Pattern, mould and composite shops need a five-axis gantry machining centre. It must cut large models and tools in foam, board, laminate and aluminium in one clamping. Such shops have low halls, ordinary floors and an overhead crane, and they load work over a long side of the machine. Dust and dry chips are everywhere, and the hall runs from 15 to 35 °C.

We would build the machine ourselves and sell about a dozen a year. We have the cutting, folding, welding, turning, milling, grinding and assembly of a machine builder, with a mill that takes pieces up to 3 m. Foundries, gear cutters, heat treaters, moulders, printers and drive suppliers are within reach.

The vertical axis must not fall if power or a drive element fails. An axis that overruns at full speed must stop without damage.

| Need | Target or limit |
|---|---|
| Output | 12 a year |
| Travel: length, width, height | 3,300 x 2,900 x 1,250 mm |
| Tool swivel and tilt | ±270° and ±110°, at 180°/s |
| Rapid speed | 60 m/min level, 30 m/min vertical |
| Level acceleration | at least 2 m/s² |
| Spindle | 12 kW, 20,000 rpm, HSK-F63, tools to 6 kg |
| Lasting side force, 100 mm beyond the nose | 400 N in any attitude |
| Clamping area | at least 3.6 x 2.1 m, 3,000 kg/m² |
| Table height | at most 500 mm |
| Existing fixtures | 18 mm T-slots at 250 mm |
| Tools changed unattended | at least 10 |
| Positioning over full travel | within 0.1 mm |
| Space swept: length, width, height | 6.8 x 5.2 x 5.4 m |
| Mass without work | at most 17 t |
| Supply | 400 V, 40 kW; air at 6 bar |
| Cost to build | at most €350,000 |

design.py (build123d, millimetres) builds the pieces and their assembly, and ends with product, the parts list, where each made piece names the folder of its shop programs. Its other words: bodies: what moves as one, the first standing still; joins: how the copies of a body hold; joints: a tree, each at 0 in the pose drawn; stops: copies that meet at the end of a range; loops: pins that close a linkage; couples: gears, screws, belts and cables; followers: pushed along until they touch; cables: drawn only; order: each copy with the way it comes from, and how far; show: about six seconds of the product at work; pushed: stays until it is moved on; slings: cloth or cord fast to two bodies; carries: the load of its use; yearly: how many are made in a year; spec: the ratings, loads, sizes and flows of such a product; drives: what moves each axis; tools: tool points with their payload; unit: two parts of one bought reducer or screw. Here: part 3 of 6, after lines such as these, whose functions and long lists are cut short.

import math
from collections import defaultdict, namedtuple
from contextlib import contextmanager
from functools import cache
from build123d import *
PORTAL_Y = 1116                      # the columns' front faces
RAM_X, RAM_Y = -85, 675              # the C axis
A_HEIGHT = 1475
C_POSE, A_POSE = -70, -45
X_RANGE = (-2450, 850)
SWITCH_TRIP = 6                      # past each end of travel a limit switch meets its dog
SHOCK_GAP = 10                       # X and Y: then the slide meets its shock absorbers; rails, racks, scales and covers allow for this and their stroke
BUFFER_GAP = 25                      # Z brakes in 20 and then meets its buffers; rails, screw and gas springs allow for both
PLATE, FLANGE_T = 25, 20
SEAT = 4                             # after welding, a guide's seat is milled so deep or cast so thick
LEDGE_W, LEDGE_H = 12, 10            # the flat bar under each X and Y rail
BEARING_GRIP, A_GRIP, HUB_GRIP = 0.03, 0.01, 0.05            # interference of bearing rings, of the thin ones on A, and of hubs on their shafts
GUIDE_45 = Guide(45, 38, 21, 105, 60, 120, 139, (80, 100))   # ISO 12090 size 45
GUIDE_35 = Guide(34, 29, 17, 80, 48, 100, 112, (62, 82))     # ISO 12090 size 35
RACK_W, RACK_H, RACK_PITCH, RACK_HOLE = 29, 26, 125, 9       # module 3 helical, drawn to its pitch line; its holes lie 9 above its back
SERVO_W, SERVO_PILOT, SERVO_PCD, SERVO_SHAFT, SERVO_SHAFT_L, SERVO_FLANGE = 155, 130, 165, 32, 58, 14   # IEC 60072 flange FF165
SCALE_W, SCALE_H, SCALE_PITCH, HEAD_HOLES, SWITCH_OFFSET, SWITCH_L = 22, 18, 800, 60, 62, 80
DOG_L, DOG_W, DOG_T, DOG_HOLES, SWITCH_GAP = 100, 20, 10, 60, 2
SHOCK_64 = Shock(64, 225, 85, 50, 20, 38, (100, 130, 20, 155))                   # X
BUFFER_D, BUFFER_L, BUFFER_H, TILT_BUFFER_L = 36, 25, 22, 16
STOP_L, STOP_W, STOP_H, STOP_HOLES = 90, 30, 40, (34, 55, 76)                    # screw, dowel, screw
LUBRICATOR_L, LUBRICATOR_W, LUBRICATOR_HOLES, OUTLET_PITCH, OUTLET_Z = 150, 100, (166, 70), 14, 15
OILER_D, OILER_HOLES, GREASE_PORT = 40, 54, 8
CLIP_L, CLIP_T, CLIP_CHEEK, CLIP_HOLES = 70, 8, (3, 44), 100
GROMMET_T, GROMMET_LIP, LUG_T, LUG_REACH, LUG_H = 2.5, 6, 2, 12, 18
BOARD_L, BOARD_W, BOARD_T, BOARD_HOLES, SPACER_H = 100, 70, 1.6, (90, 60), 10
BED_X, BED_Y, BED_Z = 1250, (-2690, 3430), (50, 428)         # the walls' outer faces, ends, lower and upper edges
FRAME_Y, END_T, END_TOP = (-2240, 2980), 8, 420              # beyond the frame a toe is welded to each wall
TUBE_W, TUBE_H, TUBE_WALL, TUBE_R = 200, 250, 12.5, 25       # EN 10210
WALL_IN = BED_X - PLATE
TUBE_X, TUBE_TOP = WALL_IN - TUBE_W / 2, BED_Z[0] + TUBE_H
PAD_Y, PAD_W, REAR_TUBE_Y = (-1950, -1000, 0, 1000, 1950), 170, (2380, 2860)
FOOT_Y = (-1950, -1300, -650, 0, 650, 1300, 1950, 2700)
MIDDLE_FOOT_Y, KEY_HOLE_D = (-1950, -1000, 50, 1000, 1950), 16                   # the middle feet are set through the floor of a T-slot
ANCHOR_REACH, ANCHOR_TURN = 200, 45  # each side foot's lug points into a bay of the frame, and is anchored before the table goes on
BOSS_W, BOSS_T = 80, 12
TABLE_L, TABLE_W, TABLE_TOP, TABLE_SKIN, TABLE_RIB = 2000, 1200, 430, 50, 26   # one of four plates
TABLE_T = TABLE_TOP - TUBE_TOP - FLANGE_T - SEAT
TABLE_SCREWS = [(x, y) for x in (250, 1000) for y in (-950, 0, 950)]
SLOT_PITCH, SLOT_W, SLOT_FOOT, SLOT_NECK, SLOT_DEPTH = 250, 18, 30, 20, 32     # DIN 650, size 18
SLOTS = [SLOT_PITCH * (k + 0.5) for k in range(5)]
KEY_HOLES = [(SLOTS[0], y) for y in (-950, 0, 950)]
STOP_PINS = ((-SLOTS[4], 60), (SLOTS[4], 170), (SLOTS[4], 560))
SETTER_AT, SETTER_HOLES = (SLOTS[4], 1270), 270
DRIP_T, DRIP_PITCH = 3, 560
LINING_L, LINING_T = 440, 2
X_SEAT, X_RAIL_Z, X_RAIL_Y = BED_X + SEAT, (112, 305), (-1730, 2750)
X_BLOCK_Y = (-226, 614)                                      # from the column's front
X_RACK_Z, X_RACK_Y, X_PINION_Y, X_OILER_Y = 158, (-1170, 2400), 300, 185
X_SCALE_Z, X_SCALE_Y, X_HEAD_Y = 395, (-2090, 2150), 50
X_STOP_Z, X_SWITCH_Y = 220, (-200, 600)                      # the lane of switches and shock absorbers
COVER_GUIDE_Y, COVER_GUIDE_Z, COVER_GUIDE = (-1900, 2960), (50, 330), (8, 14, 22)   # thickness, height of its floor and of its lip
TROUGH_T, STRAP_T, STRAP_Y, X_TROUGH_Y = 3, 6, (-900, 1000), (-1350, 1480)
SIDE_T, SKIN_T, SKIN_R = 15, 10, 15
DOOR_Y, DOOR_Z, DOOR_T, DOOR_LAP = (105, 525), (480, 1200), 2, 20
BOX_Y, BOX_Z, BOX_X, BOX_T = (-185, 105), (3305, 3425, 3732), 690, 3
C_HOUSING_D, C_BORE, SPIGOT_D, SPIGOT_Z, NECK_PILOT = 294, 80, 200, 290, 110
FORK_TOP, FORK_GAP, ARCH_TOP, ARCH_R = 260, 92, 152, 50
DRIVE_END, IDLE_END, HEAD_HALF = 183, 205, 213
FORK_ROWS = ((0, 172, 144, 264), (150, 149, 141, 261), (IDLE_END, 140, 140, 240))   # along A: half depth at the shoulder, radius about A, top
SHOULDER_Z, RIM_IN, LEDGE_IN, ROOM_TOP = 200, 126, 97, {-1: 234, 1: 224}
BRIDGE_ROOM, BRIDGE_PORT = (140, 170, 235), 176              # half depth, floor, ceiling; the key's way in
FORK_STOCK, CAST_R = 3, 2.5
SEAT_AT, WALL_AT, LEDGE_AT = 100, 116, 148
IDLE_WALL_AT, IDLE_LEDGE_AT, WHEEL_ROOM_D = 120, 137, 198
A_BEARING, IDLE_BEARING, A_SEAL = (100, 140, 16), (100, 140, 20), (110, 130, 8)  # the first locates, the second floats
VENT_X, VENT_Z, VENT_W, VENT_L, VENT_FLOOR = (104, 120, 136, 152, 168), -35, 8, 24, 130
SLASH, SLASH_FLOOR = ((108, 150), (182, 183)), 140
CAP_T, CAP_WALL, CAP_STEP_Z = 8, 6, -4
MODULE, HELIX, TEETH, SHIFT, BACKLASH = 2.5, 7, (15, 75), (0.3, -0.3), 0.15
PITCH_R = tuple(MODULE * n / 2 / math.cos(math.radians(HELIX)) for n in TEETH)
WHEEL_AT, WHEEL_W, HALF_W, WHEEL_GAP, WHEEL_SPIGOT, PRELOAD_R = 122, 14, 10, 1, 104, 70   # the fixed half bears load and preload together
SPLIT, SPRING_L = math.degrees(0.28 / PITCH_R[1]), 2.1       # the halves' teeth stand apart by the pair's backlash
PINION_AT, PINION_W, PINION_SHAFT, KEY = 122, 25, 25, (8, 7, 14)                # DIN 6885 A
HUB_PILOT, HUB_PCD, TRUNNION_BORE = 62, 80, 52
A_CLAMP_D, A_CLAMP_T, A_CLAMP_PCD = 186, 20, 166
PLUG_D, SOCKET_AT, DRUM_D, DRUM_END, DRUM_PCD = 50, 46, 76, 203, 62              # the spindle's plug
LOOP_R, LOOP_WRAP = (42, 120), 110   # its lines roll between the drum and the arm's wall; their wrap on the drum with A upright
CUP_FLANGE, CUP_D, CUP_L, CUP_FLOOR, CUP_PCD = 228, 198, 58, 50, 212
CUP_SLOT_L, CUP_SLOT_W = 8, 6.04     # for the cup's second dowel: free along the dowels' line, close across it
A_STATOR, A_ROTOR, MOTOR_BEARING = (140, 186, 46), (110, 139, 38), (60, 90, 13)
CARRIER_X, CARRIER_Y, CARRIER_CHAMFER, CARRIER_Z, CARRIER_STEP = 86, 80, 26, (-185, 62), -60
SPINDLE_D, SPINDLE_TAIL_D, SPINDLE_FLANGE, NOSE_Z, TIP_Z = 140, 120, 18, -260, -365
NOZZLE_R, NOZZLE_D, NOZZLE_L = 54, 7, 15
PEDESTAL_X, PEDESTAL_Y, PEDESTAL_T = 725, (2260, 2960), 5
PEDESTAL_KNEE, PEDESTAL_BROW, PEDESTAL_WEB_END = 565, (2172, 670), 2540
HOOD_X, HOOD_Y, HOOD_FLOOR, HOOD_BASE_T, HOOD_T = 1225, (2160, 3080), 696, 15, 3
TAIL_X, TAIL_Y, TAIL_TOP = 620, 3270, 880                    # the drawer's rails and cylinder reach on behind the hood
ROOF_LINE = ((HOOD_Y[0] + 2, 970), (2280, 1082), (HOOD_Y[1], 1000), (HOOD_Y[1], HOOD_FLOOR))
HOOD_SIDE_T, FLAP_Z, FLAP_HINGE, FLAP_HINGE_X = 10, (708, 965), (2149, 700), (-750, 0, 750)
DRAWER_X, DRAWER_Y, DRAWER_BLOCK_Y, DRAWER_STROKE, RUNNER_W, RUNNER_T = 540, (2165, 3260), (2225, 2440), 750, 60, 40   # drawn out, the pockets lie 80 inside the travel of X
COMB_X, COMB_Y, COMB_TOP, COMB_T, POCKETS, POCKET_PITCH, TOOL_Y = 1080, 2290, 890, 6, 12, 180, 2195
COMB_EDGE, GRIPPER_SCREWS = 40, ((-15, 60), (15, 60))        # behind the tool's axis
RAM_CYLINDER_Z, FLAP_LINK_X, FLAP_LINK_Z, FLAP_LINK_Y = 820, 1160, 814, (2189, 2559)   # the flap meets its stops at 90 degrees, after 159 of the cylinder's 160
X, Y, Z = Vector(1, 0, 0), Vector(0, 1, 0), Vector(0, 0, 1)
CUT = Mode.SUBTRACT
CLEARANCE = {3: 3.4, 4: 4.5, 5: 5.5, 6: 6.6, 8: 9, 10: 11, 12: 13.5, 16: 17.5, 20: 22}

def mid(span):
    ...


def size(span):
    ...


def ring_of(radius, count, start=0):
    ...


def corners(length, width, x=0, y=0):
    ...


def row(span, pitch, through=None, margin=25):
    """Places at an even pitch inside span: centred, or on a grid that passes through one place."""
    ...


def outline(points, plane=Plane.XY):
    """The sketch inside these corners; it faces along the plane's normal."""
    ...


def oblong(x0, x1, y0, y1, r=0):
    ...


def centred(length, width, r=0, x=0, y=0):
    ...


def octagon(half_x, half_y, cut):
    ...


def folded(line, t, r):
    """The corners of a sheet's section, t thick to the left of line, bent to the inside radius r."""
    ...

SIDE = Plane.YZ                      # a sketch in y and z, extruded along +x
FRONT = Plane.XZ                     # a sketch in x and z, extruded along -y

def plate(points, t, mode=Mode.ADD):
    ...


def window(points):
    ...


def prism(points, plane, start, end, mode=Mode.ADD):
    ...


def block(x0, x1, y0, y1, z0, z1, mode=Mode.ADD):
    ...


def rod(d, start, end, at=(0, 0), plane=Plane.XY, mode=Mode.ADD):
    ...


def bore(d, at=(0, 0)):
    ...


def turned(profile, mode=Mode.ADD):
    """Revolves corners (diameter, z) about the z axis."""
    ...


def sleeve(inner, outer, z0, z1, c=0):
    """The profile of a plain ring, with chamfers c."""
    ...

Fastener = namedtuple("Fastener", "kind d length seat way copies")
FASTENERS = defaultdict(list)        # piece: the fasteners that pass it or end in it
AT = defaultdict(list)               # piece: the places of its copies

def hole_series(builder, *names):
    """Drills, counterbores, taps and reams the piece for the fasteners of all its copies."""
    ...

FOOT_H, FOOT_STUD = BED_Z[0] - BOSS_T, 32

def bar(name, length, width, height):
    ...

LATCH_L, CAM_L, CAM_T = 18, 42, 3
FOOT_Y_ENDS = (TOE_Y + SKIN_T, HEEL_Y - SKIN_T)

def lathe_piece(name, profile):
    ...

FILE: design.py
# ================================================================ fork; x runs along the A axis
def fork_section(x):
    s = abs(x)
    a, b = FORK_ROWS[:2] if s <= FORK_ROWS[1][0] else FORK_ROWS[1:]
    _, depth, r, top = (p + (q - p) * (s - a[0]) / (b[0] - a[0]) for p, q in zip(a, b))
    return outline([(depth, SHOULDER_Z), (depth, top, 10), (-depth, top, 10), (-depth, SHOULDER_Z), (-r, 0), (-r, -r, r), (r, -r, r), (r, 0)], SIDE.offset(x))


def arm_outline(half, top, r=12):
    """Round about the A axis below, square above."""
    return [(half, top, r), (-half, top, r), (-half, -half, half), (half, -half, half)]


ARMS, WALLS, CAST_LEDGES = {-1: DRIVE_END, 1: IDLE_END}, {-1: WALL_AT, 1: IDLE_WALL_AT}, {-1: LEDGE_AT + FORK_STOCK, 1: IDLE_LEDGE_AT}
ARM = {hand: Plane(origin=(0, 0, 0), x_dir=Y * hand, z_dir=X * hand) for hand in ARMS}       # z runs outward along A, y up


@cache
def fork_body():
    with BuildPart() as body:
        loft([fork_section(x) for x in (-DRIVE_END - FORK_STOCK, -FORK_ROWS[1][0], 0, FORK_ROWS[1][0], IDLE_END + FORK_STOCK)], ruled=True)
    return body.part


def cast_room(corners, plane, start, end, ends=1):
    """A room whose floor, or floor and ceiling, meet its walls in a fillet."""
    with BuildPart() as room:
        prism(corners, plane, start, end)
        faces = room.faces().filter_by(plane).sort_by(Axis(plane.origin, plane.z_dir))
        fillet(faces[:ends].edges(), CAST_R)
    return room.part


@cache
def fork_core():
    """The gap between the arms, the bridge's room and both arms' rooms, with their prints."""
    half, floor, ceiling = BRIDGE_ROOM
    with BuildPart() as core:
        prism([(FORK_GAP, -170), (FORK_GAP, ARCH_TOP, ARCH_R), (-FORK_GAP, ARCH_TOP, ARCH_R), (-FORK_GAP, -170)], FRONT, -200, 200)
        rod(BRIDGE_PORT, ARCH_TOP - 60, floor + 1)
        add(cast_room(centred(2 * FORK_GAP, 2 * half - 8, 20), Plane.XY, floor, ceiling, 2))
        rod(NECK_PILOT - 10, ceiling - 1, FORK_TOP + 30)
        for hand, plane in ARM.items():
            prism(oblong(-80, 80, floor + 4, ROOM_TOP[1] - 4, 12), plane, 0, WALLS[hand] + 10)
            rod(A_SEAL[1] - 8, FORK_GAP - 1, WALLS[hand] + 10, plane=plane)
            add(cast_room(arm_outline(LEDGE_IN, ROOM_TOP[hand] - 2), plane, WALLS[hand] + FORK_STOCK, LEDGE_AT + 10))
            add(cast_room(arm_outline(RIM_IN, ROOM_TOP[hand]), plane, CAST_LEDGES[hand], ARMS[hand] + 45))
    return core.part


LEDGE_CUT = arm_outline(RIM_IN - 1, ROOM_TOP[-1] - 1)
WALL_CUT_D = {-1: WHEEL_ROOM_D, 1: 2 * LEDGE_IN - 4}
VENTS = [(hand * s, VENT_Z) for hand in ARMS for s in VENT_X]


@cache
def make_fork():
    with BuildPart() as fork:
        add(fork_body())
        add(fork_core(), mode=CUT)
        block(-DRIVE_END, IDLE_END, -200, 200, -200, FORK_TOP, Mode.INTERSECT)
        rod(NECK_PILOT, BRIDGE_ROOM[2] - 1, FORK_TOP, mode=CUT)
        prism(LEDGE_CUT, ARM[-1], LEDGE_AT, LEDGE_AT + 10, CUT)
        for hand, plane in ARM.items():
            rod(WALL_CUT_D[hand], WALLS[hand], LEDGE_AT + 1, plane=plane, mode=CUT)
            rod(A_BEARING[1] - A_GRIP, SEAT_AT, WALLS[hand], plane=plane, mode=CUT)
            rod(A_SEAL[1], FORK_GAP - 1, SEAT_AT, plane=plane, mode=CUT)
        for side in (-1, 1):
            for at in VENTS:
                prism(centred(VENT_W, VENT_L, VENT_W / 2, *at), FRONT, *sorted((side * VENT_FLOOR, side * 160)), CUT)
            with BuildSketch(FRONT.offset(side * SLASH_FLOOR)) as slash:
                SlotArc(Edge.make_line(*SLASH), VENT_W)
            extrude(slash.sketch, amount=30, dir=-Y * side, mode=CUT)
        hole_series(fork, "Fork")
    return fork.part


@cache
def make_bridge_plug():
    d, low, high = BRIDGE_PORT + 1.5, ARCH_TOP + 2, BRIDGE_ROOM[1] - 2
    with BuildPart() as plug:       # shuts the cored hole through which the fork's screws are driven
        turned([(0, low), (d, low), (d, high - 3), (d - 4, high), (d - 12, high), (d - 12, low + 4), (0, low + 4)])
    return plug.part


CAP_OUTLINE = arm_outline(FORK_ROWS[2][2], 246, 10)
CAP_POCKET = oblong(-121, 121, 4, 228, 14)


@cache
def make_drive_cover():
    with BuildPart() as cover:
        prism(CAP_OUTLINE, Plane.XY, DRIVE_END, HEAD_HALF)
        block(-150, 150, -150, CAP_STEP_Z, DRIVE_END + CAP_T, HEAD_HALF, CUT)
        prism(CAP_POCKET, Plane.XY, DRIVE_END, HEAD_HALF - CAP_WALL, CUT)
        hole_series(cover, "Drive cover")
    return cover.part


@cache
def make_idle_cover():
    with BuildPart() as cover:
        plate(arm_outline(FORK_ROWS[2][2], FORK_ROWS[2][3], 10), CAP_T)
        hole_series(cover, "Idle cover")
    return cover.part


# ================================================================ A axis; z runs outward from the C axis
def helical_teeth(count, shift, hand, start, end):
    """An involute wheel; one tooth points along +x at z = WHEEL_AT."""
    helix = math.radians(HELIX)
    r = MODULE * count / 2 / math.cos(helix)
    angle = math.atan(math.tan(math.radians(20)) / math.cos(helix))
    base, tip, root = r * math.cos(angle), r + (1 + shift) * MODULE, r - (1.25 - shift) * MODULE
    involute = lambda a: math.tan(a) - a
    half = lambda k: (math.pi / 2 + 2 * shift * math.tan(math.radians(20))) / count - BACKLASH / (2 * r) + involute(angle) - involute(math.acos(min(base / k, 1)))
    radii = [max(base, root) + (tip - max(base, root)) * (k / 4) ** 1.5 for k in range(5)]
    twist = lambda z: hand * (z - WHEEL_AT) * math.tan(helix) / r

    def section(z):
        polar = lambda k, a: Vector(k * math.cos(a + twist(z)), k * math.sin(a + twist(z)), z)
        edges = []
        for tooth in range(count):
            a, b = 2 * math.pi * tooth / count, 2 * math.pi * (tooth + 1) / count
            rise, fall = [polar(k, a - half(k)) for k in radii], [polar(k, a + half(k)) for k in radii[::-1]]
            gap = [fall[-1], *([polar(root, a + half(root)), polar(root, b - half(root))] if base > root else []), polar(radii[0], b - half(radii[0]))]
            edges += [Edge.make_spline(rise), Edge.make_line(rise[-1], fall[0]), Edge.make_spline(fall), *(Edge.make_line(p, q) for p, q in zip(gap, gap[1:]))]
        return Wire(edges)

    layers = math.ceil(abs(twist(end) - twist(start)) / 0.07)
    return Solid.make_loft([section(start + (end - start) * k / layers) for k in range(layers + 1)], ruled=True)


HUB_SHOULDER, HUB_FOOT, ENCODER_ROOM, ENCODER_STUB, ENCODER_PILOT = 114, CARRIER_X - 5, 104, 19, (14, 7)
HALF_AT = WHEEL_AT + WHEEL_W + WHEEL_GAP
HALF_END, TRUNNION_END = HALF_AT + HALF_W, IDLE_WALL_AT + A_CLAMP_T
PINION_D, WHEEL_D = (round(2 * (r + (1 + shift) * MODULE), 1) for r, shift in zip(PITCH_R, SHIFT))
HUB_JOURNAL, PILOT_D, HALF_GUIDE = A_BEARING[0] + A_GRIP, HUB_PILOT - 0.04, WHEEL_SPIGOT - 0.05
HUB_NECK = [(PILOT_D - 1, HUB_FOOT), (PILOT_D, HUB_FOOT + 0.5), (PILOT_D, CARRIER_X), (A_BEARING[0] - 1, CARRIER_X), (HUB_JOURNAL, CARRIER_X + 0.5)]
WHEEL_BLANK = [(10, HUB_FOOT), *HUB_NECK, (HUB_JOURNAL, WALL_AT), (HUB_SHOULDER, WALL_AT), (HUB_SHOULDER, WHEEL_AT), (WHEEL_D, WHEEL_AT), (WHEEL_D, WHEEL_AT + WHEEL_W), (HALF_GUIDE, WHEEL_AT + WHEEL_W),
               (HALF_GUIDE, HALF_END - 0.5), (HALF_GUIDE - 1, HALF_END), (60, HALF_END), (60, ENCODER_ROOM),
               (ENCODER_PILOT[0], ENCODER_ROOM), (ENCODER_PILOT[0], ENCODER_ROOM - ENCODER_PILOT[1]), (10, ENCODER_ROOM - ENCODER_PILOT[1])]
HALF_BLANK = sleeve(WHEEL_SPIGOT, WHEEL_D, HALF_AT, HALF_END)
TRUNNION = [(TRUNNION_BORE, HUB_FOOT), *HUB_NECK, (HUB_JOURNAL, IDLE_WALL_AT), (HUB_SHOULDER, IDLE_WALL_AT), (HUB_SHOULDER, TRUNNION_END - 1), (HUB_SHOULDER - 2, TRUNNION_END), (TRUNNION_BORE + 1, TRUNNION_END), (TRUNNION_BORE, TRUNNION_END - 0.5)]
SLEEVE_BORE = HUB_JOURNAL + 0.03
SEAL_SLEEVE = sleeve(SLEEVE_BORE, A_SEAL[0], CARRIER_X, SEAT_AT, 0.5)
RETAINER = sleeve(128, 170, WALL_AT, WALL_AT + 5, 0.3)
BELL_AT, BELL_FLOOR, BELL_END = LEDGE_AT + 1, LEDGE_AT + 17, LEDGE_AT + CUP_FLOOR - 4
MOTOR_SEAT = BELL_END - 2 * MOTOR_BEARING[2]
PINION_SEAT, ROTOR_SEAT, BELL_SEAT = PINION_SHAFT + HUB_GRIP, A_ROTOR[0] + HUB_GRIP, MOTOR_BEARING[1] - BEARING_GRIP
PINION_BLANK = [(0, PINION_AT), (PINION_D, PINION_AT), (PINION_D, PINION_AT + PINION_W), (30, PINION_AT + PINION_W), (30, BELL_AT), (PINION_SEAT, BELL_AT),
                (PINION_SEAT, BELL_FLOOR + 0.5), (PINION_SHAFT - 1, BELL_FLOOR + 1.5), (0, BELL_FLOOR + 1.5)]
BELL = [(PINION_SHAFT + 1, BELL_AT), (A_ROTOR[0] + 5, BELL_AT), (A_ROTOR[0] + 6, BELL_AT + 0.5), (A_ROTOR[0] + 6, BELL_END - A_ROTOR[2]), (ROTOR_SEAT, BELL_END - A_ROTOR[2]), (ROTOR_SEAT, BELL_END - 0.5), (A_ROTOR[0] - 1, BELL_END),
        (MOTOR_BEARING[1] + 1, BELL_END), (BELL_SEAT, BELL_END - 0.5), (BELL_SEAT, MOTOR_SEAT), (83, MOTOR_SEAT), (83, BELL_FLOOR), (PINION_SHAFT, BELL_FLOOR), (PINION_SHAFT, BELL_AT + 0.5)]
PRELOAD_SCREWS, GUIDE_PINS, SPRING_POCKET, GUIDE_PIN_D = ring_of(PRELOAD_R, 6), ring_of(PRELOAD_R, 3, 30), (13, 5), 6
HALF_SCREWS, HALF_PINS = ring_of(PRELOAD_R, 6, -SPLIT), ring_of(PRELOAD_R, 3, 30 - SPLIT)
KEY_AT, KEYSEAT_FLOOR, KEYWAY_TOP = (BELL_AT + BELL_FLOOR) / 2, PINION_SHAFT / 2 - 4, PINION_SHAFT / 2 + 3.3


@cache
def make_tilt_wheel():
    with BuildPart() as wheel:
        turned([(min(d, 170), z) for d, z in WHEEL_BLANK])
        add(helical_teeth(TEETH[1], SHIFT[1], 1, WHEEL_AT, WHEEL_AT + WHEEL_W))
        rod(60, ENCODER_ROOM, HALF_END, mode=CUT)
        hole_series(wheel, "Tilt wheel")
    return wheel.part

@cache
def make_wheel_half():
    with BuildPart() as half:       # its pin holes set its teeth against the pinion's other flank; pressed toward the fixed half, the helix takes up the rest
        add(helical_teeth(TEETH[1], SHIFT[1], 1, HALF_AT, HALF_END))
        rod(WHEEL_SPIGOT, HALF_AT, HALF_END, mode=CUT)
        for at in HALF_SCREWS:
            rod(CLEARANCE[5], HALF_AT, HALF_END, at, mode=CUT)
            rod(SPRING_POCKET[0], HALF_END - SPRING_POCKET[1], HALF_END, at, mode=CUT)
        for at in HALF_PINS:
            rod(GUIDE_PIN_D + 0.03, HALF_AT, HALF_END, at, mode=CUT)
    return half.part


@cache
def make_tilt_pinion():
    with BuildPart() as pinion:
        turned([(min(d, 30), z) for d, z in PINION_BLANK])
        add(helical_teeth(TEETH[0], SHIFT[0], -1, PINION_AT, PINION_AT + PINION_W))
        prism(centred(KEY[0], KEY[2], KEY[0] / 2, 0, KEY_AT), SIDE, KEYSEAT_FLOOR, PINION_SHAFT, CUT)
    return pinion.part


@cache
def make_parallel_key():
    with BuildPart() as key:
        prism(centred(KEY[0], KEY[2], KEY[0] / 2), SIDE, 0, KEY[1])
    return key.part


@cache
def make_disc_springs():
    with BuildPart() as pack:       # six DIN 2093 C 10 in series: 3.3 free, 55 N as fitted; six packs on the 7 degree helix hold 254 N m
        turned([(5.2, 0), (6, 0), (10, 0.15), (10, SPRING_L - 0.15), (6, SPRING_L), (5.2, SPRING_L)])
    return pack.part


@cache
def make_rotor_bell():
    with BuildPart() as bell:
        turned(BELL)
        block(0, KEYWAY_TOP, -KEY[0] / 2, KEY[0] / 2, BELL_AT, BELL_FLOOR, CUT)
    return bell.part


CUP_SPIGOT, CUP_SPIGOT_BORE, CUP_SHOULDER, CUP_FLANGE_T = MOTOR_BEARING[0] - 0.04, 44, 66, 10
CUP_SCREWS = [(side * CUP_PCD / 2 * math.cos(a), CUP_PCD / 2 * math.sin(a)) for side in (-1, 1) for a in map(math.radians, (-15, 15))]
CUP_PIN, CUP_SLOT_PIN = ring_of(CUP_PCD / 2, 2)
CUP_SLOT = centred(CUP_SLOT_L, CUP_SLOT_W, CUP_SLOT_W / 2, *CUP_SLOT_PIN)
CUP = [(A_STATOR[1] + 0.06, LEDGE_AT), (CUP_FLANGE, LEDGE_AT), (CUP_FLANGE, LEDGE_AT + CUP_FLANGE_T), (CUP_D, LEDGE_AT + CUP_FLANGE_T), (CUP_D, LEDGE_AT + CUP_L), (CUP_SPIGOT_BORE, LEDGE_AT + CUP_L),
       (CUP_SPIGOT_BORE, MOTOR_SEAT), (CUP_SPIGOT, MOTOR_SEAT), (CUP_SPIGOT, BELL_END), (CUP_SHOULDER, BELL_END), (CUP_SHOULDER, LEDGE_AT + CUP_FLOOR), (A_STATOR[1] + 0.06, LEDGE_AT + CUP_FLOOR)]


@cache
def make_motor_cup():
    with BuildPart() as cup:        # one dowel locates it; the other, in the slot, keeps the gears' centre distance
        turned(CUP)
        prism(CUP_SLOT, Plane.XY, LEDGE_AT, LEDGE_AT + CUP_FLANGE_T, CUT)
        hole_series(cup, "Motor cup")
    return cup.part


@cache
def make_trunnion():
    return lathe_piece("Trunnion", TRUNNION)


@cache
def make_seal_sleeve():
    return lathe_piece("Seal sleeve", SEAL_SLEEVE)


@cache
def make_bearing_retainer():
    return lathe_piece("Bearing retainer", RETAINER)


@cache
def make_a_clamp():
    relief = IDLE_BEARING[1] - 12   # it holds the idle bearing's outer ring, and stands clear of the inner
    return lathe_piece("A clamp", [(relief, IDLE_WALL_AT), (A_CLAMP_D, IDLE_WALL_AT), (A_CLAMP_D, TRUNNION_END), (HUB_SHOULDER + 0.2, TRUNNION_END), (HUB_SHOULDER + 0.2, IDLE_WALL_AT + 2), (relief, IDLE_WALL_AT + 2)])


@cache
def make_spindle_plug():
    with BuildPart() as plug:       # it goes through the trunnion into the spindle's socket; the lines leave the comb on its drum
        turned([(0, SOCKET_AT), (PLUG_D - 2, SOCKET_AT), (PLUG_D, SOCKET_AT + 1), (PLUG_D, TRUNNION_END), (DRUM_D, TRUNNION_END), (DRUM_D, DRUM_END), (0, DRUM_END)])
        with Locations(Rot(0, 0, LOOP_WRAP - 90)):
            block(DRUM_D / 2 - 4, LOOP_R[0] + 7, 0, 14, TRUNNION_END + 1, DRUM_END)
        hole_series(plug, "Spindle plug")
    return plug.part


@cache
def make_a_encoder():
    coupling = [(56, LEDGE_AT - 9), (30, LEDGE_AT - 9), (30, LEDGE_AT - 8), (56, LEDGE_AT - 8)]
    return lathe_piece("A encoder", [(10.2, ENCODER_ROOM + 4), (56, ENCODER_ROOM + 4), *coupling, (56, LEDGE_AT), (0, LEDGE_AT), (0, LEDGE_AT - 10), (10.2, LEDGE_AT - 10)])


@cache
def make_a_encoder_shaft():
    with BuildPart() as shaft:      # centred by its pilot in the wheel's ground seat; its M10 stub goes in with thread locker, up to the collar
        rod(ENCODER_PILOT[0], ENCODER_ROOM - ENCODER_PILOT[1] + 1, ENCODER_ROOM)
        rod(10, ENCODER_ROOM - ENCODER_STUB, LEDGE_AT - 10.2)
        rod(20, ENCODER_ROOM, ENCODER_ROOM + 3)
    return shaft.part


ENCODER_SCREWS, ENCODER_FOOT = ((-11, -17), (11, -17)), ((-11, -109), (11, -109))


@cache
def make_encoder_arm():
    with BuildPart() as arm:
        plate(oblong(-20, 20, -118, -10, 3), BOX_T)
        hole_series(arm, "Encoder arm")
    return arm.part


CARRIER_STOCK = 4


@cache
def carrier_casting():
    """Parted at y = 0, with stock on both side faces and both ends."""
    def section(y, half, less):
        return outline(oblong(-half, half, CARRIER_Z[0] - CARRIER_STOCK + less, CARRIER_Z[1] + CARRIER_STOCK - less), FRONT.offset(y))
    flank, knee = CARRIER_X + CARRIER_STOCK - 1, CARRIER_Y - CARRIER_CHAMFER - CARRIER_STOCK + 1
    rows = [(CARRIER_Y, CARRIER_X - CARRIER_CHAMFER, 2), (knee, flank, 1.3)]
    with BuildPart() as casting:
        loft([section(*r) for r in (*rows, (0, flank + 1.3, 0), *[(-y, half, less) for y, half, less in rows[::-1]])], ruled=True)
    return casting.part


CARRIER_BORE = [(SPINDLE_D + 2.04, CARRIER_Z[0]), (SPINDLE_D + 0.04, CARRIER_Z[0] + 1), (SPINDLE_D + 0.04, CARRIER_STEP), (SPINDLE_TAIL_D + 2, CARRIER_STEP), (SPINDLE_TAIL_D + 2, CARRIER_Z[1])]


@cache
def make_spindle_carrier():
    with BuildPart() as carrier:
        add(carrier_casting())
        block(-CARRIER_X, CARRIER_X, -100, 100, *CARRIER_Z, Mode.INTERSECT)
        turned([(0, CARRIER_Z[0]), *CARRIER_BORE, (0, CARRIER_Z[1])], CUT)
        for plane in ARM.values():
            rod(HUB_PILOT, HUB_FOOT - 1, CARRIER_X, plane=plane, mode=CUT)
        rod(TRUNNION_BORE, 0, CARRIER_X, plane=ARM[1], mode=CUT)
        hole_series(carrier, "Spindle carrier")
    return carrier.part


@cache
def make_spindle_housing():
    face = CARRIER_Z[0] - SPINDLE_FLANGE
    with BuildPart() as housing:
        turned([(0, 122), (92, 122), (96, 118), (96, 85), (SPINDLE_TAIL_D, 83), (SPINDLE_TAIL_D, CARRIER_STEP - 2), (SPINDLE_D, CARRIER_STEP - 2), (SPINDLE_D, CARRIER_Z[0]),
                (146, face), (146, face - 16), (140, face - 19), (120, face - 19), (120, face - 33), (116, face - 35), (0, face - 35)])
        prism(octagon(CARRIER_X, CARRIER_Y, CARRIER_CHAMFER), Plane.XY, face, CARRIER_Z[0])
        turned([(0, NOSE_Z), (60.2, NOSE_Z), (60.2, -190), (76.2, -190), (76.2, 40), (0, 40)], CUT)
        rod(PLUG_D + 0.2, SOCKET_AT, SPINDLE_TAIL_D, plane=ARM[1], mode=CUT)
        for at in ring_of(NOZZLE_R, 4, 45):                    # they blow air at the cutter
            rod(NOZZLE_D, face - 35 - NOZZLE_L, face - 35, at)
            rod(2, face - 35 - NOZZLE_L, face - 35, at, mode=CUT)
        hole_series(housing, "Spindle housing")
    return housing.part


@cache
def make_tail_seal():
    d, stretch = SPINDLE_TAIL_D, 1.5
    with BuildPart() as ring:       # a V-ring on the spindle's tail; its lip lies on the carrier
        turned([(d - stretch, 4), (d + 2, 3), (d + 12, 0), (d + 14, 0), (d + 14, 1), (d + 6, 4), (d + 14, 4), (d + 10, 10.5), (d - stretch, 10.5)])
    return ring.part


TAPER = [(38, 0), (35.5, 25), (0, 25)]                       # HSK-F63, ISO 12164


@cache
def make_spindle_shaft():
    with BuildPart() as shaft:
        turned([*[(d, NOSE_Z + z) for d, z in TAPER[::-1]], (64, NOSE_Z), (66, NOSE_Z + 8), (90, NOSE_Z + 8), (92, NOSE_Z + 21), (60, NOSE_Z + 21), (60, -189.9), (76, -189.9), (76, 39.9), (0, 39.9)])
    return shaft.part


HOLDER_FLANGE, GROOVE_D, GROOVE_Z = 26, 55, (-20, -16)


@cache
def make_tool_holder():
    tip = TIP_Z - NOSE_Z
    with BuildPart() as holder:     # collet chuck with a 12 mm ball cutter
        turned([(0, 24), (35.6, 24), TAPER[0], (63, 0), (63, -13), (GROOVE_D, GROOVE_Z[1]), (GROOVE_D, GROOVE_Z[0]), (63, -23), (63, -HOLDER_FLANGE), (40, -HOLDER_FLANGE), (40, -42), (34, -44), (28, -62), (12, -62), (12, tip + 6), (0, tip + 6)])
        with Locations((0, 0, tip + 6)):
            Sphere(6)
    return holder.part


# ================================================================ tool magazine
HOOD_UNDER, HOOD_PORT = HOOD_FLOOR - HOOD_BASE_T, (40, 72, 20, 350, 2620)


PEDESTAL_LINE = ((PEDESTAL_Y[0], TUBE_TOP), (PEDESTAL_Y[0], PEDESTAL_KNEE), PEDESTAL_BROW)


@cache
def make_pedestal():
    with BuildPart() as pedestal:
        prism(folded([(PEDESTAL_X, TUBE_TOP), (PEDESTAL_X, HOOD_UNDER), (-PEDESTAL_X, HOOD_UNDER), (-PEDESTAL_X, TUBE_TOP)], PEDESTAL_T, 6), FRONT, -PEDESTAL_Y[1], -PEDESTAL_BROW[0])
        prism([*PEDESTAL_LINE, (PEDESTAL_BROW[0], TUBE_TOP)], SIDE, -HOOD_X, HOOD_X, CUT)
        prism(centred(*HOOD_PORT), Plane.XY, HOOD_UNDER - 10, HOOD_UNDER + 10, CUT)
        hole_series(pedestal, "Pedestal")
    return pedestal.part


@cache
def make_pedestal_front():
    with BuildPart() as front:
        prism(folded(PEDESTAL_LINE, PEDESTAL_T, 6), SIDE, -PEDESTAL_X, PEDESTAL_X)
    return front.part


@cache
def make_pedestal_web():
    top = HOOD_UNDER - PEDESTAL_T
    with BuildPart() as web:        # it stands under the drawer's blocks
        plate([*PEDESTAL_LINE, (PEDESTAL_BROW[0], top), (PEDESTAL_WEB_END, top), (REAR_TUBE_Y[0] + TUBE_W / 2 - TUBE_R, TUBE_TOP)], SKIN_T)
    return web.part


@cache
def make_hood_base():
    half = [(HOOD_X, 0), (HOOD_X, size(HOOD_Y)), (TAIL_X, size(HOOD_Y)), (TAIL_X, TAIL_Y - HOOD_Y[0])]
    with BuildPart() as base:
        plate([*half, *[(-x, y) for x, y in half[::-1]]], HOOD_BASE_T)
        window(centred(*HOOD_PORT[:4], HOOD_PORT[4] - HOOD_Y[0]))
        hole_series(base, "Hood base")
    return base.part


@cache
def make_hood_tail():
    with BuildPart() as tail:
        prism(folded([(TAIL_X, HOOD_FLOOR), (TAIL_X, TAIL_TOP), (-TAIL_X, TAIL_TOP), (-TAIL_X, HOOD_FLOOR)], HOOD_T, 4), FRONT, -TAIL_Y, -HOOD_Y[1] - HOOD_T)
    return tail.part


@cache
def make_hood_tail_end():
    with BuildPart() as end:
        plate([(TAIL_X, HOOD_UNDER), (TAIL_X, TAIL_TOP, 7), (-TAIL_X, TAIL_TOP, 7), (-TAIL_X, HOOD_UNDER)], HOOD_T)
    return end.part


@cache
def make_hood_side():
    with BuildPart() as side:
        plate([(y - HOOD_Y[0], z - HOOD_FLOOR, r) for (y, z), r in zip([*ROOF_LINE, (ROOF_LINE[0][0], HOOD_FLOOR)], (0, 4, 4, 0, 0))], HOOD_SIDE_T)
        hole_series(side, "Hood side")
    return side.part


@cache
def make_hood_roof():
    with BuildPart() as roof:
        prism(folded([(y - HOOD_Y[0], z - HOOD_FLOOR) for y, z in ROOF_LINE], HOOD_T, 4), SIDE, -HOOD_X, HOOD_X)
        block(HOOD_T - TAIL_X + 3, TAIL_X - HOOD_T - 3, size(HOOD_Y) - 1, size(HOOD_Y) + HOOD_T + 1, 0, TAIL_TOP - HOOD_FLOOR - HOOD_T - 3, CUT)
        hole_series(roof, "Hood roof")
    return roof.part


@cache
def make_hood_flap():
    with BuildPart() as flap:
        plate(centred(2 * HOOD_X, size(FLAP_Z), 4), PEDESTAL_T)
        hole_series(flap, "Hood flap")
    return flap.part


@cache
def make_flap_hinge_leaf():
    with BuildPart() as leaf:       # the fixed leaf, with its knuckles, its pin and the stop on which the open wing lies
        block(-30, 30, -20, HOOD_Y[0] - FLAP_HINGE[0], HOOD_UNDER - FLAP_HINGE[1], -7.5)
        block(-30, 30, -20, -11, -7.5, 0)
        for x in (-30, 15.2):
            rod(14, x, x + 14.8, plane=SIDE)
            block(x, x + 14.8, 0, 7, -10, 0)
        rod(6, -30, 30, plane=SIDE)
    return leaf.part


@cache
def make_flap_hinge_wing():
    with BuildPart() as wing:
        rod(14, -15, 15, plane=SIDE)
        block(-15, 15, 0, 5, 0, 10)
        block(-30, 30, 0, 5, 8, 42)
        rod(6.1, -15, 15, plane=SIDE, mode=CUT)
        hole_series(wing, "Flap hinge wing")
    return wing.part


def clevis(name, reach):
    """A foot with two cheeks and a pin along x; its face lies reach below the pin."""
    with BuildPart() as foot:
        block(-22, 22, -32, 32, -reach, 10 - reach)
        for x in (-16, 8.1):
            block(x, x + 7.9, -14, 14, -reach, 14)
        rod(10, -16, 16, plane=SIDE)
        hole_series(foot, name)
    return foot.part


@cache
def make_flap_cylinder_foot():
    return clevis("Flap cylinder foot", FLAP_LINK_Z - HOOD_FLOOR)


@cache
def make_flap_clevis():
    return clevis("Flap clevis", FLAP_LINK_Y[0] - FLAP_HINGE[0] - 2 * PEDESTAL_T)


@cache
def make_flap_cylinder():
    with BuildPart() as barrel:     # ISO 6432, from its eye along +z
        rod(24, -8, 8, plane=SIDE)
        block(-8, 8, -8, 8, 0, 30)
        rod(38, 26, 270)
        rod(12.1, 60, 270, mode=CUT)
        rod(10.1, -8, 8, plane=SIDE, mode=CUT)
    return barrel.part


@cache
def make_flap_cylinder_rod():
    with BuildPart() as piston:
        rod(22, -8, 8, plane=SIDE)
        rod(12, 0, size(FLAP_LINK_Y) - 70)
        rod(10.1, -8, 8, plane=SIDE, mode=CUT)
    return piston.part


DRAWER_CYLINDER_Y = (COMB_Y + 42, COMB_Y + 42 + DRAWER_STROKE + 105)


@cache
def make_drawer_cylinder():
    length, drop = size(DRAWER_CYLINDER_Y), RAM_CYLINDER_Z - HOOD_FLOOR
    with BuildPart() as barrel:     # ISO 15552, on two riser feet
        prism(octagon(27, 27, 7), SIDE, 0, length)
        for x in (0, length - 24):
            block(x, x + 24, -27, 27, -drop, 27)
            block(x, x + 24, -50, 50, -drop, 8 - drop)
        rod(16.1, 0, length - 20, plane=SIDE, mode=CUT)
        hole_series(barrel, "Drawer cylinder")
    return barrel.part


@cache
def make_drawer_cylinder_rod():
    with BuildPart() as piston:
        rod(16, 0, DRAWER_CYLINDER_Y[1] - COMB_Y - COMB_T - 25, plane=SIDE)
        hole_series(piston, "Drawer cylinder rod")
    return piston.part


@cache
def make_drawer_runner():
    return bar("Drawer runner", size(DRAWER_Y), RUNNER_W, RUNNER_T)


@cache
def make_tool_gripper():
    low, high = (z + HOLDER_FLANGE for z in GROOVE_Z)
    throat = GROOVE_D / 2 - 0.8
    with BuildPart() as gripper:    # open toward the table; its sprung jaws close behind the middle of the holder's groove, HSK-F63
        prism([(-42, -22, 4), (42, -22, 4), (42, 38, 20), (26, 72, 6), (-26, 72, 6), (-42, 38, 20)], Plane.XY, 0, 14)
        bore(GROOVE_D)
        window([(-throat, 0), (-throat, -12), (-throat - 5, -23), (throat + 5, -23), (throat, -12), (throat, 0)])
        for z0, z1 in ((0, low), (high, 14)):
            prism([(-33, -30), (33, -30), (33, 33, 33), (-33, 33, 33)], Plane.XY, z0, z1, CUT)
        hole_series(gripper, "Tool gripper")
    return gripper.part


RUNNER_TOP = HOOD_FLOOR + GUIDE_35.height + RUNNER_T
POCKETS_X = [POCKET_PITCH * (k - (POCKETS - 1) / 2) for k in range(POCKETS)]


@cache
def make_tool_comb():
    top, front = COMB_TOP - COMB_T - RUNNER_TOP, TOOL_Y + COMB_EDGE - COMB_Y
    with BuildPart() as comb:
        prism(folded([(front, top), (0, top), (0, 0), (100, 0)], COMB_T, 12), SIDE, -COMB_X, COMB_X)
        block(-110, 110, DRAWER_CYLINDER_Y[0] - COMB_Y - 4, 110, 0, COMB_T, CUT)       # room for the cylinder and its hoses
        hole_series(comb, "Tool comb")
    return comb.part


# ================================================================ layout: every copy's place, what holds it, and its step of the assembly
BODIES, BODY_OF, JOINS, STEPS = defaultdict(list, bed=[]), {}, [], [[]]
SCREW_NAMES = {"cap": "Cap screw M{}x{}", "button": "Button screw M{}x{}", "sunk": "Countersunk screw M{}x{}", "pin": "Dowel {}x{}"}
WORLD, PORTAL, SADDLE = Location(), Pos(0, PORTAL_Y, 0), Pos(RAM_X, RAM_Y, 0)
HEAD = SADDLE * Pos(0, 0, A_HEIGHT)
FORK = HEAD * Rot(0, 0, C_POSE)
CARRIER = FORK * Rot(A_POSE, 0, 0)
SIDES = {-1: "Left", 1: "Right"}
FAR, WASHER_T = 6500, 2


def spot(x, y, z, up=Z, along=None):
    return Plane(origin=(x, y, z), x_dir=along or (X if abs(up.X) < 0.9 else Y), z_dir=up).location


def side_on(x, y=0, z=0):
    return spot(x, y, z, X, Y)


def face_on(x, y, z=0, hand=1):
    return spot(x, y, z, Y * -hand, X * hand)


def lying(x, y, z, hand=1):
    return spot(x, y, z, Z * hand, X * hand)


def point(frame, *at):
    return (frame * Pos(*at)).position


def way_in(frame, way):
    return point(frame, *way) - frame.position


def listed(vector, digits=6):
    return [round(v, digits) + 0.0 for v in vector]


def place(name, body, at):
    AT[name].append(at)
    copy = f"{name}-{len(AT[name])}"
    BODIES[body].append(copy)
    BODY_OF[copy] = body
    return copy


def put(copies, comes=None, travel=FAR, **how):
    STEPS[-1].append({"put": list(copies), **({"from": listed(comes), "travel": travel} if comes else {}), **how})


def join(how, copy, *others):
    JOINS.extend([copy, other, how] for other in others)


def fit(name, body, at, comes=None, travel=FAR, **joins):
    """Places one copy, puts it in, and joins it: weld=[...], press=[...]."""
    copy = place(name, body, at)
    put([copy], comes, travel)
    for how, others in joins.items():
        join(how, copy, *others)
    return copy


@contextmanager
def group(name, comes=None, travel=FAR, **how):
    STEPS.append([])
    yield
    steps = STEPS.pop()
    STEPS[-1].append({"group": name, "steps": steps})
    put(["@" + name], comes, travel, **how)


def thread(d, length, frame, seat, way, copy, kind="stud"):
    """The tapped hole for a part that has its own stud."""
    FASTENERS[copy.rpartition("-")[0]].append(Fastener(kind, d, length, point(frame, *seat), way_in(frame, way), (copy,)))


def passage(d, frame, seat, way, *copies):
    """A plain hole through each of the copies, for a line or a key."""
    for copy in copies:
        thread(d, 200, frame, seat, way, copy, "plain")


def fasten(d, length, frame, seats, way, *copies, kind="cap", clear=40, door=None):
    """Screws or dowels that go along way through the copies, and hold in the last; door is their way out of a closed room."""
    way, new = way_in(frame, way), []
    for seat in (point(frame, *s) for s in seats):
        new.append(place(SCREW_NAMES[kind].format(d, length), BODY_OF[copies[-1]], Plane(seat, z_dir=way if kind == "pin" else -way).location))
        for name in {c.rpartition("-")[0] for c in copies}:
            FASTENERS[name].append(Fastener(kind, d, length, seat, way, copies))
        if kind == "pin":
            join("press", new[-1], *copies)
    put(new, path=[listed(-way * (length + clear)), door]) if door else put(new, -way, length + clear)
    return new


def bolt(d, length, frame, seats, way, grip, *copies, kind="cap", washer=False):
    """Screws through the copies, with self-locking nuts at grip behind their heads."""
    behind = lambda name, depth: [place(f"{name} M{d}", BODY_OF[copies[-1]], Plane(point(frame, *s) + way_in(frame, way) * depth, z_dir=way_in(frame, way)).location) for s in seats]
    washers, nuts = behind("Washer", grip) if washer else [], behind("Locking nut", grip + WASHER_T * washer)
    fasten(d, length, frame, seats, way, *copies, nuts[0], kind=kind)
    for layer in filter(None, (washers, nuts)):
        put(layer, way_in(frame, way), 25)


def clinch_nuts(d, frame, seats, way, sheet):
    """Pressed into the far face of a sheet, for screws that come along way; gives the first."""
    nuts = [place(f"Clinch nut M{d}", BODY_OF[sheet], Plane(point(frame, *s), z_dir=way_in(frame, way)).location) for s in seats]
    put(nuts, way_in(frame, way), 20)
    for seat, nut in zip(seats, nuts):
        thread(d, 1, frame, seat, -way, sheet, "clinch")
        join("press", nut, sheet)
    return nuts[0]


def lined(name, at, base):
    fit(f"{name} grommet", BODY_OF[base], at, way_in(at, Z), 40, glue=[base])


def earthed(at, base, screw_l=12, travel=500):
    """A lug under a screw of its own, on a bare spot; gives the way into its barrel."""
    lug = fit("Earth lug", BODY_OF[base], at, way_in(at, Z), travel)
    fasten(6, screw_l, at, [(0, 0, LUG_T)], -Z, lug, base)
    return BODY_OF[base], at, (LUG_REACH, 0, LUG_H + 80), (LUG_REACH, 0, LUG_H)


def bedded(name, at, base):
    """Resin cast between base and a master bar that is aligned at at; gives both, for the screws."""
    resin = place(f"{name} bedding", BODY_OF[base], at * Pos(0, 0, -SEAT))
    put([resin], in_place="poured")
    join("glue", resin, base)
    return resin, base


def ledge(name, at, base):
    """Welded under the rail that will lie at at."""
    fit(name, BODY_OF[base], at * Pos(0, -(GUIDE_45.rail_w + LEDGE_W) / 2 - SEAT, -SEAT), way_in(at, Z), weld=[base])


def guideway(name, g, at, length, blocks, under, body, screw_l):
    """A rail along x of at, screwed through every hole; then its blocks, each a name and a place, run on from its end."""
    rail_copy = fit(name, BODY_OF[under[-1]], at, way_in(at, Z))
    fasten(12 if g is GUIDE_45 else 8, screw_l, at, [(x, 0, g.seat) for x in row((-length / 2, length / 2), g.pitch, margin=15)], -Z, rail_copy, *under)
    carriages = [(place(kind, body, at * Pos(x, 0, 0)), at * Pos(x, 0, 0)) for kind, x in blocks]
    put([copy for copy, _ in carriages], way_in(at, -X), math.ceil(max(x for _, x in blocks) + length / 2 + g.length))
    return carriages


def screw_to_blocks(blocks, g, wall, copy_for, kind="cap"):
    for carriage, at in blocks:
        fasten(12 if g is GUIDE_45 else 10, 5 * ((wall + 19) // 5), at, [(*c, g.height + wall) for c in corners(*g.holes)], -Z, copy_for(at.position), carriage, kind=kind)


def screwed_bar(name, at, length, pitch, d, seat, screw_l, base, across=0):
    under = bedded(name, at, base)
    copy = fit(name, BODY_OF[base], at, way_in(at, Z))
    fasten(d, screw_l, at, [(x, across, seat) for x in row((-length / 2, length / 2), pitch)], -Z, copy, *under)
    return copy


def screwed_rack(name, at, length, base):
    """Its teeth point along y of at."""
    return screwed_bar(name, at, length, RACK_PITCH, 8, RACK_W - 9, 40, base, RACK_HOLE - RACK_H / 2)


def buffered(at, base):
    """at lies where the slide's face stands at the end of its travel, and its x points on."""
    at = at * Pos(BUFFER_GAP + BUFFER_L, 0, 0)
    with group(f"buffer {len(AT['Buffer']) + 1}", way_in(at, Z)):
        stop = fit("Buffer block", BODY_OF[base], at)
        fit("Buffer", BODY_OF[base], at * spot(0, 0, BUFFER_H, -X), way_in(at, -X), 30)
    fasten(10, 45, at, [(x, 0, STOP_H - 12) for x in STOP_HOLES[::2]], -Z, stop, base)
    fasten(10, 60, at, [(STOP_HOLES[1], 0, STOP_H)], -Z, stop, base, kind="pin")
    thread(8, 12, at, (0, 0, BUFFER_H), X, stop)


PLUNGERS = []                        # the plunger's body, the body it is on, its frame, its size


def shock_absorbed(at, base, s):
    """at lies where the striker's face stands at the end of its travel, and its x points on."""
    at, (length, width, thick, x) = at * Pos(SHOCK_GAP, 0, 0), s.foot
    kind = "Heavy shock" if s is SHOCK_64 else "Shock"
    PLUNGERS.append((f"plunger {len(PLUNGERS) + 1}", BODY_OF[base], at, s))
    absorber = place(f"{kind} absorber", BODY_OF[base], at)
    put([absorber, place(f"{kind} plunger", PLUNGERS[-1][0], at)], way_in(at, Z))
    fasten(12, 40, at, [(*c, thick) for c in corners(length - 30, width - 26, x)], -Z, absorber, base)
    fasten(12, 45, at, [(x, side * (width - 26) / 2, thick + 2) for side in SIDES], -Z, absorber, base, kind="pin")


def switch_dog(at, base):
    """at lies under the switch at the end of its travel, and its x points on."""
    at = at * Pos(SWITCH_TRIP + DOG_L / 2, 0, 0)
    dog = fit("Switch dog", BODY_OF[base], at, way_in(at, Z))
    fasten(5, 20, at, [(side * DOG_HOLES / 2, 0, DOG_T) for side in SIDES], -Z, dog, base, kind="sunk")


def limit_switch(at, base, way=Z):
    """at lies on the face that bears the dogs; gives the way out of the switch's lead."""
    face = at * Pos(0, 0, DOG_T + SWITCH_GAP)
    fit("Limit switch", BODY_OF[base], face, way_in(at, way), 100)
    thread(12, SWITCH_L, face, (0, 0, SWITCH_L), -Z, base, "fine")
    return BODY_OF[base], face, (0, 0, SWITCH_L), (0, 0, SWITCH_L + 45)


def lubricator(at, base):
    pump = fit("Lubricator", BODY_OF[base], at, way_in(at, Z), 120)
    fasten(5, 16, at, [(*c, 5) for c in corners(*LUBRICATOR_HOLES)], -Z, pump, base)
    return at


def rack_oiled(name, at, base):
    oiler = fit(name, BODY_OF[base], at, way_in(at, Z), 110)
    fasten(5, 16, at, [(side * OILER_HOLES / 2, 0, 6) for side in SIDES], -Z, oiler, base)


def chain_screws(z):
    return [(0, y * CLIP_HOLES / 2, z) for y in (-1, 1)]


def chain_end(at, base, name="Chain end"):
    clip = fit(name, BODY_OF[base], at, way_in(at, X), 400) if name == "Z chain end" else fit(name, BODY_OF[base], at, way_in(at, Z), 60)
    fasten(6, 16, at, chain_screws(CLIP_T), -Z, clip, base, kind="sunk")
    return clip


def servo_drive(name, body, at, gearbox, motor_at):
    """Servo and gearbox, built on the bench; at is the gearbox's output flange."""
    case, output, hub = place(gearbox, body, at), place(f"{gearbox} output", f"{name} pinion", at), place(f"{gearbox} input", f"{name} rotor", motor_at)
    put([case, output, hub])
    stator, rotor = place("Servo case", body, motor_at * Rot(180, 0, 0)), place("Servo rotor", f"{name} rotor", motor_at * Rot(180, 0, 0))
    put([stator, rotor], way_in(motor_at, Z), 200)
    join("clamp", hub, rotor)
    fasten(10, 30, motor_at, [(*c, SERVO_FLANGE) for c in ring_of(SERVO_PCD / 2, 4, 45)], -Z, stator, case)
    return {"case": case, "output": output, "input": hub, "stator": stator, "rotor": rotor, "at": at, "motor": motor_at}


def sensor_board(at, base, wall):
    spacers = [place("Board spacer", BODY_OF[base], at * Pos(*c, 0)) for c in corners(*BOARD_HOLES)]
    put(spacers, way_in(at, Z), 20)
    board = fit("Sensor board", BODY_OF[base], at * Pos(0, 0, SPACER_H), way_in(at, Z), 60)
    for c, spacer in zip(corners(*BOARD_HOLES), spacers):
        thread(3, wall, at, (*c, 0), -Z, base)
        fasten(3, 6, at, [(*c, SPACER_H + BOARD_T)], -Z, spacer)
    return board


def hinged_door(name, at, half, hinges, latch_x, base):
    """at lies on the frame's face, under the door's middle."""
    body, out, on_door = BODY_OF[base], way_in(at, Z), at * Pos(latch_x, 0, DOOR_T)
    with group(f"{name.lower()} {len(AT[name]) + 1}", path=[listed(way_in(at, -X) * 25), listed(out * 300)]):
        leaf = fit(name, body, at * Pos(0, 0, DOOR_T / 2))
        latch = fit("Latch", body, on_door, out, 40, clamp=[leaf])
        cam = fit(f"{name} cam", body, on_door, -out, 40)
        fasten(6, 10, on_door, [(0, 0, -LATCH_L - CAM_T)], Z, cam, latch, kind="button")
    for y in hinges:
        fit("Door hinge", body, at * Pos(-half, y, 0), out, weld=[leaf, base])


# Cap screws are of class 12.9. Screws without a locking nut go in with thread locker, except those of covers and earth lugs.
# Bed, columns, beam, saddle and ram are MAG welded, stress relieved at 600 C, and only then machined, drilled and painted.
# The guide seats of columns, saddle and ram are milled. Bed and beam are too long for the mill: the seats of their rails, racks, scales and table
# are cast in steel-filled resin against aligned master bars, and the beam is set square on the columns and its joints are injected with it
# ---------------------------------------------------------------- bed
def on_wall(hand, y, z, lift=0):
    return spot(hand * (BED_X + lift), y, z, X * hand, Y * hand)


with group("bed frame"):
    side_tubes = {hand: fit("Side tube", "bed", spot(hand * TUBE_X, mid(FRAME_Y), BED_Z[0] + TUBE_H / 2, Z, Y), X * hand if hand > 0 else None) for hand in SIDES}
    cross_tubes = [fit("Cross tube", "bed", Pos(0, y, BED_Z[0] + TUBE_H / 2), Z, weld=side_tubes.values()) for y in PAD_Y + REAR_TUBE_Y]
    pads = {y: fit("Table pad", "bed", Pos(0, y, TUBE_TOP + FLANGE_T / 2), Z, weld=[tube]) for y, tube in zip(PAD_Y, cross_tubes)}
    walls = {hand: fit("Bed wall", "bed", side_on(hand * (BED_X - PLATE / 2)), X * hand, weld=[side_tubes[hand]]) for hand in SIDES}
    for hand, wall in walls.items():
        for z in X_RAIL_Z:
            ledge("X ledge", on_wall(hand, mid(X_RAIL_Y), z, SEAT), wall)
    toes = {(hand, y): fit("Wall toe", "bed", spot(hand * (BED_X - PLATE / 2), y, 0, X * way, Y * way), Y * -way, weld=[walls[hand]]) for hand in SIDES for y, way in zip(BED_Y, (1, -1))}
    ends = [fit("Bed end", "bed", face_on(0, y + way * END_T / 2), Y * -way, weld=walls.values()) for y, way in zip(FRAME_Y, (1, -1))]
    sill = fit("Rear sill", "bed", face_on(0, -FRAME_Y[0] - END_T / 2), Z, weld=walls.values())
    for way in SIDES:
        fit("Chip tray", "bed", Pos(0, way * (-FRAME_Y[0] - END_T + PAD_Y[-1] + TUBE_W / 2 + 10) / 2, TUBE_TOP + PEDESTAL_T / 2), Z, weld=side_tubes.values())
    with group("pedestal", Z):
        pedestal = fit("Pedestal", "bed", WORLD, weld=cross_tubes[-2:])
        pedestal_webs = [fit("Pedestal web", "bed", side_on(hand * DRAWER_X), -Z, weld=[pedestal, cross_tubes[-2]]) for hand in SIDES]
        fit("Pedestal front", "bed", WORLD, -Y, weld=[pedestal, *pedestal_webs])
    straps = [fit("Trough strap", "bed", Pos(0, y, 0), -Z, weld=[side_tubes[1]]) for y in STRAP_Y]
    side_feet = [(hand * TUBE_X, y, side_tubes[hand]) for hand in SIDES for y in FOOT_Y]
    middle_feet = [(SLOTS[0], y, tube) for y, tube in zip(MIDDLE_FOOT_Y, cross_tubes)]
    for x, y, tube in side_feet + middle_feet:
        for tapped in (fit("Foot boss", "bed", Pos(x, y, BED_Z[0] - BOSS_T / 2), -Z, 100, weld=[tube]), tube):
            thread(24, FOOT_STUD, WORLD, (x, y, FOOT_H), Z, tapped)
    put([place("Levelling foot", "bed", Pos(x, y, FOOT_H) * Rot(0, 0, 180 * (x > 0) + ANCHOR_TURN * (1 if (x > 0) == (y > 0) else -1))) for x, y, _ in side_feet], -Z, 100)
    put([place("Middle foot", "bed", Pos(x, y, FOOT_H)) for x, y, _ in middle_feet], -Z, 320)
for y, edge in ((FRAME_Y[0] + END_T / 2, ends[0]), (-FRAME_Y[0] - END_T / 2, sill)):
    fit("Edge trim", "bed", Pos(0, y, END_TOP), Z, glue=[edge])

tables, under_table = {}, {y: bedded("Table", Pos(0, y, TABLE_TOP - TABLE_T), pad) for y, pad in pads.items()}
for (x, y, tube), under in zip(middle_feet, under_table.values()):
    passage(22, WORLD, (x, y, TABLE_TOP - TABLE_T), -Z, *under, tube)
for hand in SIDES:
    for way in SIDES:
        at = Pos(0, way * TABLE_L / 2, TABLE_TOP) * Rot(0, 0, 90 - 90 * hand)
        tables[hand, way] = fit("Table plate", "bed", at, Z)
        for seat in TABLE_SCREWS:
            under = under_table[min(PAD_Y, key=lambda y: abs(y - point(at, *seat, 0).Y))]
            fasten(12, 100, at, [(*seat, -28)], -Z, tables[hand, way], *under)
        for seat in KEY_HOLES:
            passage(KEY_HOLE_D, at, (*seat, 0), -Z, tables[hand, way])
            fit("Slot plug", "bed", at * Pos(*seat, -SLOT_DEPTH), Z, 60, press=[tables[hand, way]])


def t_nut(x, y):
    nut = place("T-nut", "bed", Pos(x, y, TABLE_TOP))
    put([nut], path=[[0, TABLE_L + 40 - y, 0], [0, 0, 300]])
    return nut


for x, y in STOP_PINS:
    thread(12, 28, WORLD, (x, y, TABLE_TOP), -Z, t_nut(x, y))
    fit("Stop pin", "bed", Pos(x, y, TABLE_TOP), Z)
setter_nuts = [(t_nut(SETTER_AT[0], y), y) for y in (SETTER_AT[1] - SETTER_HOLES / 2, SETTER_AT[1] + SETTER_HOLES / 2)]
setter = fit("Tool setter", "bed", Pos(*SETTER_AT, TABLE_TOP), Z)
for nut, y in setter_nuts:
    fasten(12, 45, WORLD, [(SETTER_AT[0], y, TABLE_TOP + 15)], -Z, setter, nut)

x_blocks, x_racks = {}, {}
for hand, wall in walls.items():
    out = X * hand
    for y, way in zip(BED_Y, (1, -1)):
        at = side_on(hand * (WALL_IN - LINING_T / 2), y + way * (LINING_L / 2 + 4), mid(BED_Z))
        lining = fit("Wall lining", "bed", at, -out, 100)
        fasten(6, 25, at, [(*c, -hand * LINING_T / 2) for c in corners(LINING_L - 50, size(BED_Z) - 50)], Z * hand, lining, toes[hand, y], kind="button")
    x_racks[hand] = screwed_rack("X rack", on_wall(hand, mid(X_RACK_Y), X_RACK_Z + RACK_H / 2, SEAT), size(X_RACK_Y), wall)
    screwed_bar("X scale", on_wall(hand, mid(X_SCALE_Y), X_SCALE_Z, SEAT), size(X_SCALE_Y), SCALE_PITCH, 5, SCALE_H - 5.5, 25, wall)
    for at in (on_wall(hand, mid(COVER_GUIDE_Y), z) for z in COVER_GUIDE_Z):
        guide = fit("Cover guide", "bed", at, out)
        fasten(5, 16, at, [(x, COVER_GUIDE[1] / 2, COVER_GUIDE[0]) for x in row((-size(COVER_GUIDE_Y) / 2, size(COVER_GUIDE_Y) / 2), 600)], -Z, guide, wall, kind="sunk")
    x_blocks[hand], places = [], [("Large block", hand * (PORTAL_Y + y - mid(X_RAIL_Y))) for y in X_BLOCK_Y]
    for at in (on_wall(hand, mid(X_RAIL_Y), z, SEAT) for z in X_RAIL_Z):
        x_blocks[hand] += guideway("X rail", GUIDE_45, at, size(X_RAIL_Y), places, bedded("X rail", at, wall), "portal", 45)
    for end_y, switch_y, travel, way in zip(FOOT_Y_ENDS, X_SWITCH_Y, X_RANGE, (-1, 1)):
        shock_absorbed(spot(hand * BED_X, PORTAL_Y + end_y + travel, X_STOP_Z, out, Y * way), wall, SHOCK_64)
        switch_dog(spot(hand * BED_X, PORTAL_Y + switch_y + travel, X_STOP_Z, out, Y * way), wall)
    for way in SIDES:
        at = spot(hand * WALL_IN, mid(BED_Y) + way * size(BED_Y) / 4, BED_Z[1], Z, Y * -hand)
        strip = fit("Drip strip", "bed", at, Z)
        for x in row((-size(BED_Y) / 4, size(BED_Y) / 4), DRIP_PITCH):
            under = wall if FRAME_Y[0] < point(at, x, 0, 0).Y < FRAME_Y[1] else toes[hand, BED_Y[way > 0]]
            fasten(6, 12, at, [(x, PLATE / 2, DRIP_T)], -Z, strip, under, kind="button")

# ---------------------------------------------------------------- columns
columns, x_drives = {}, {}
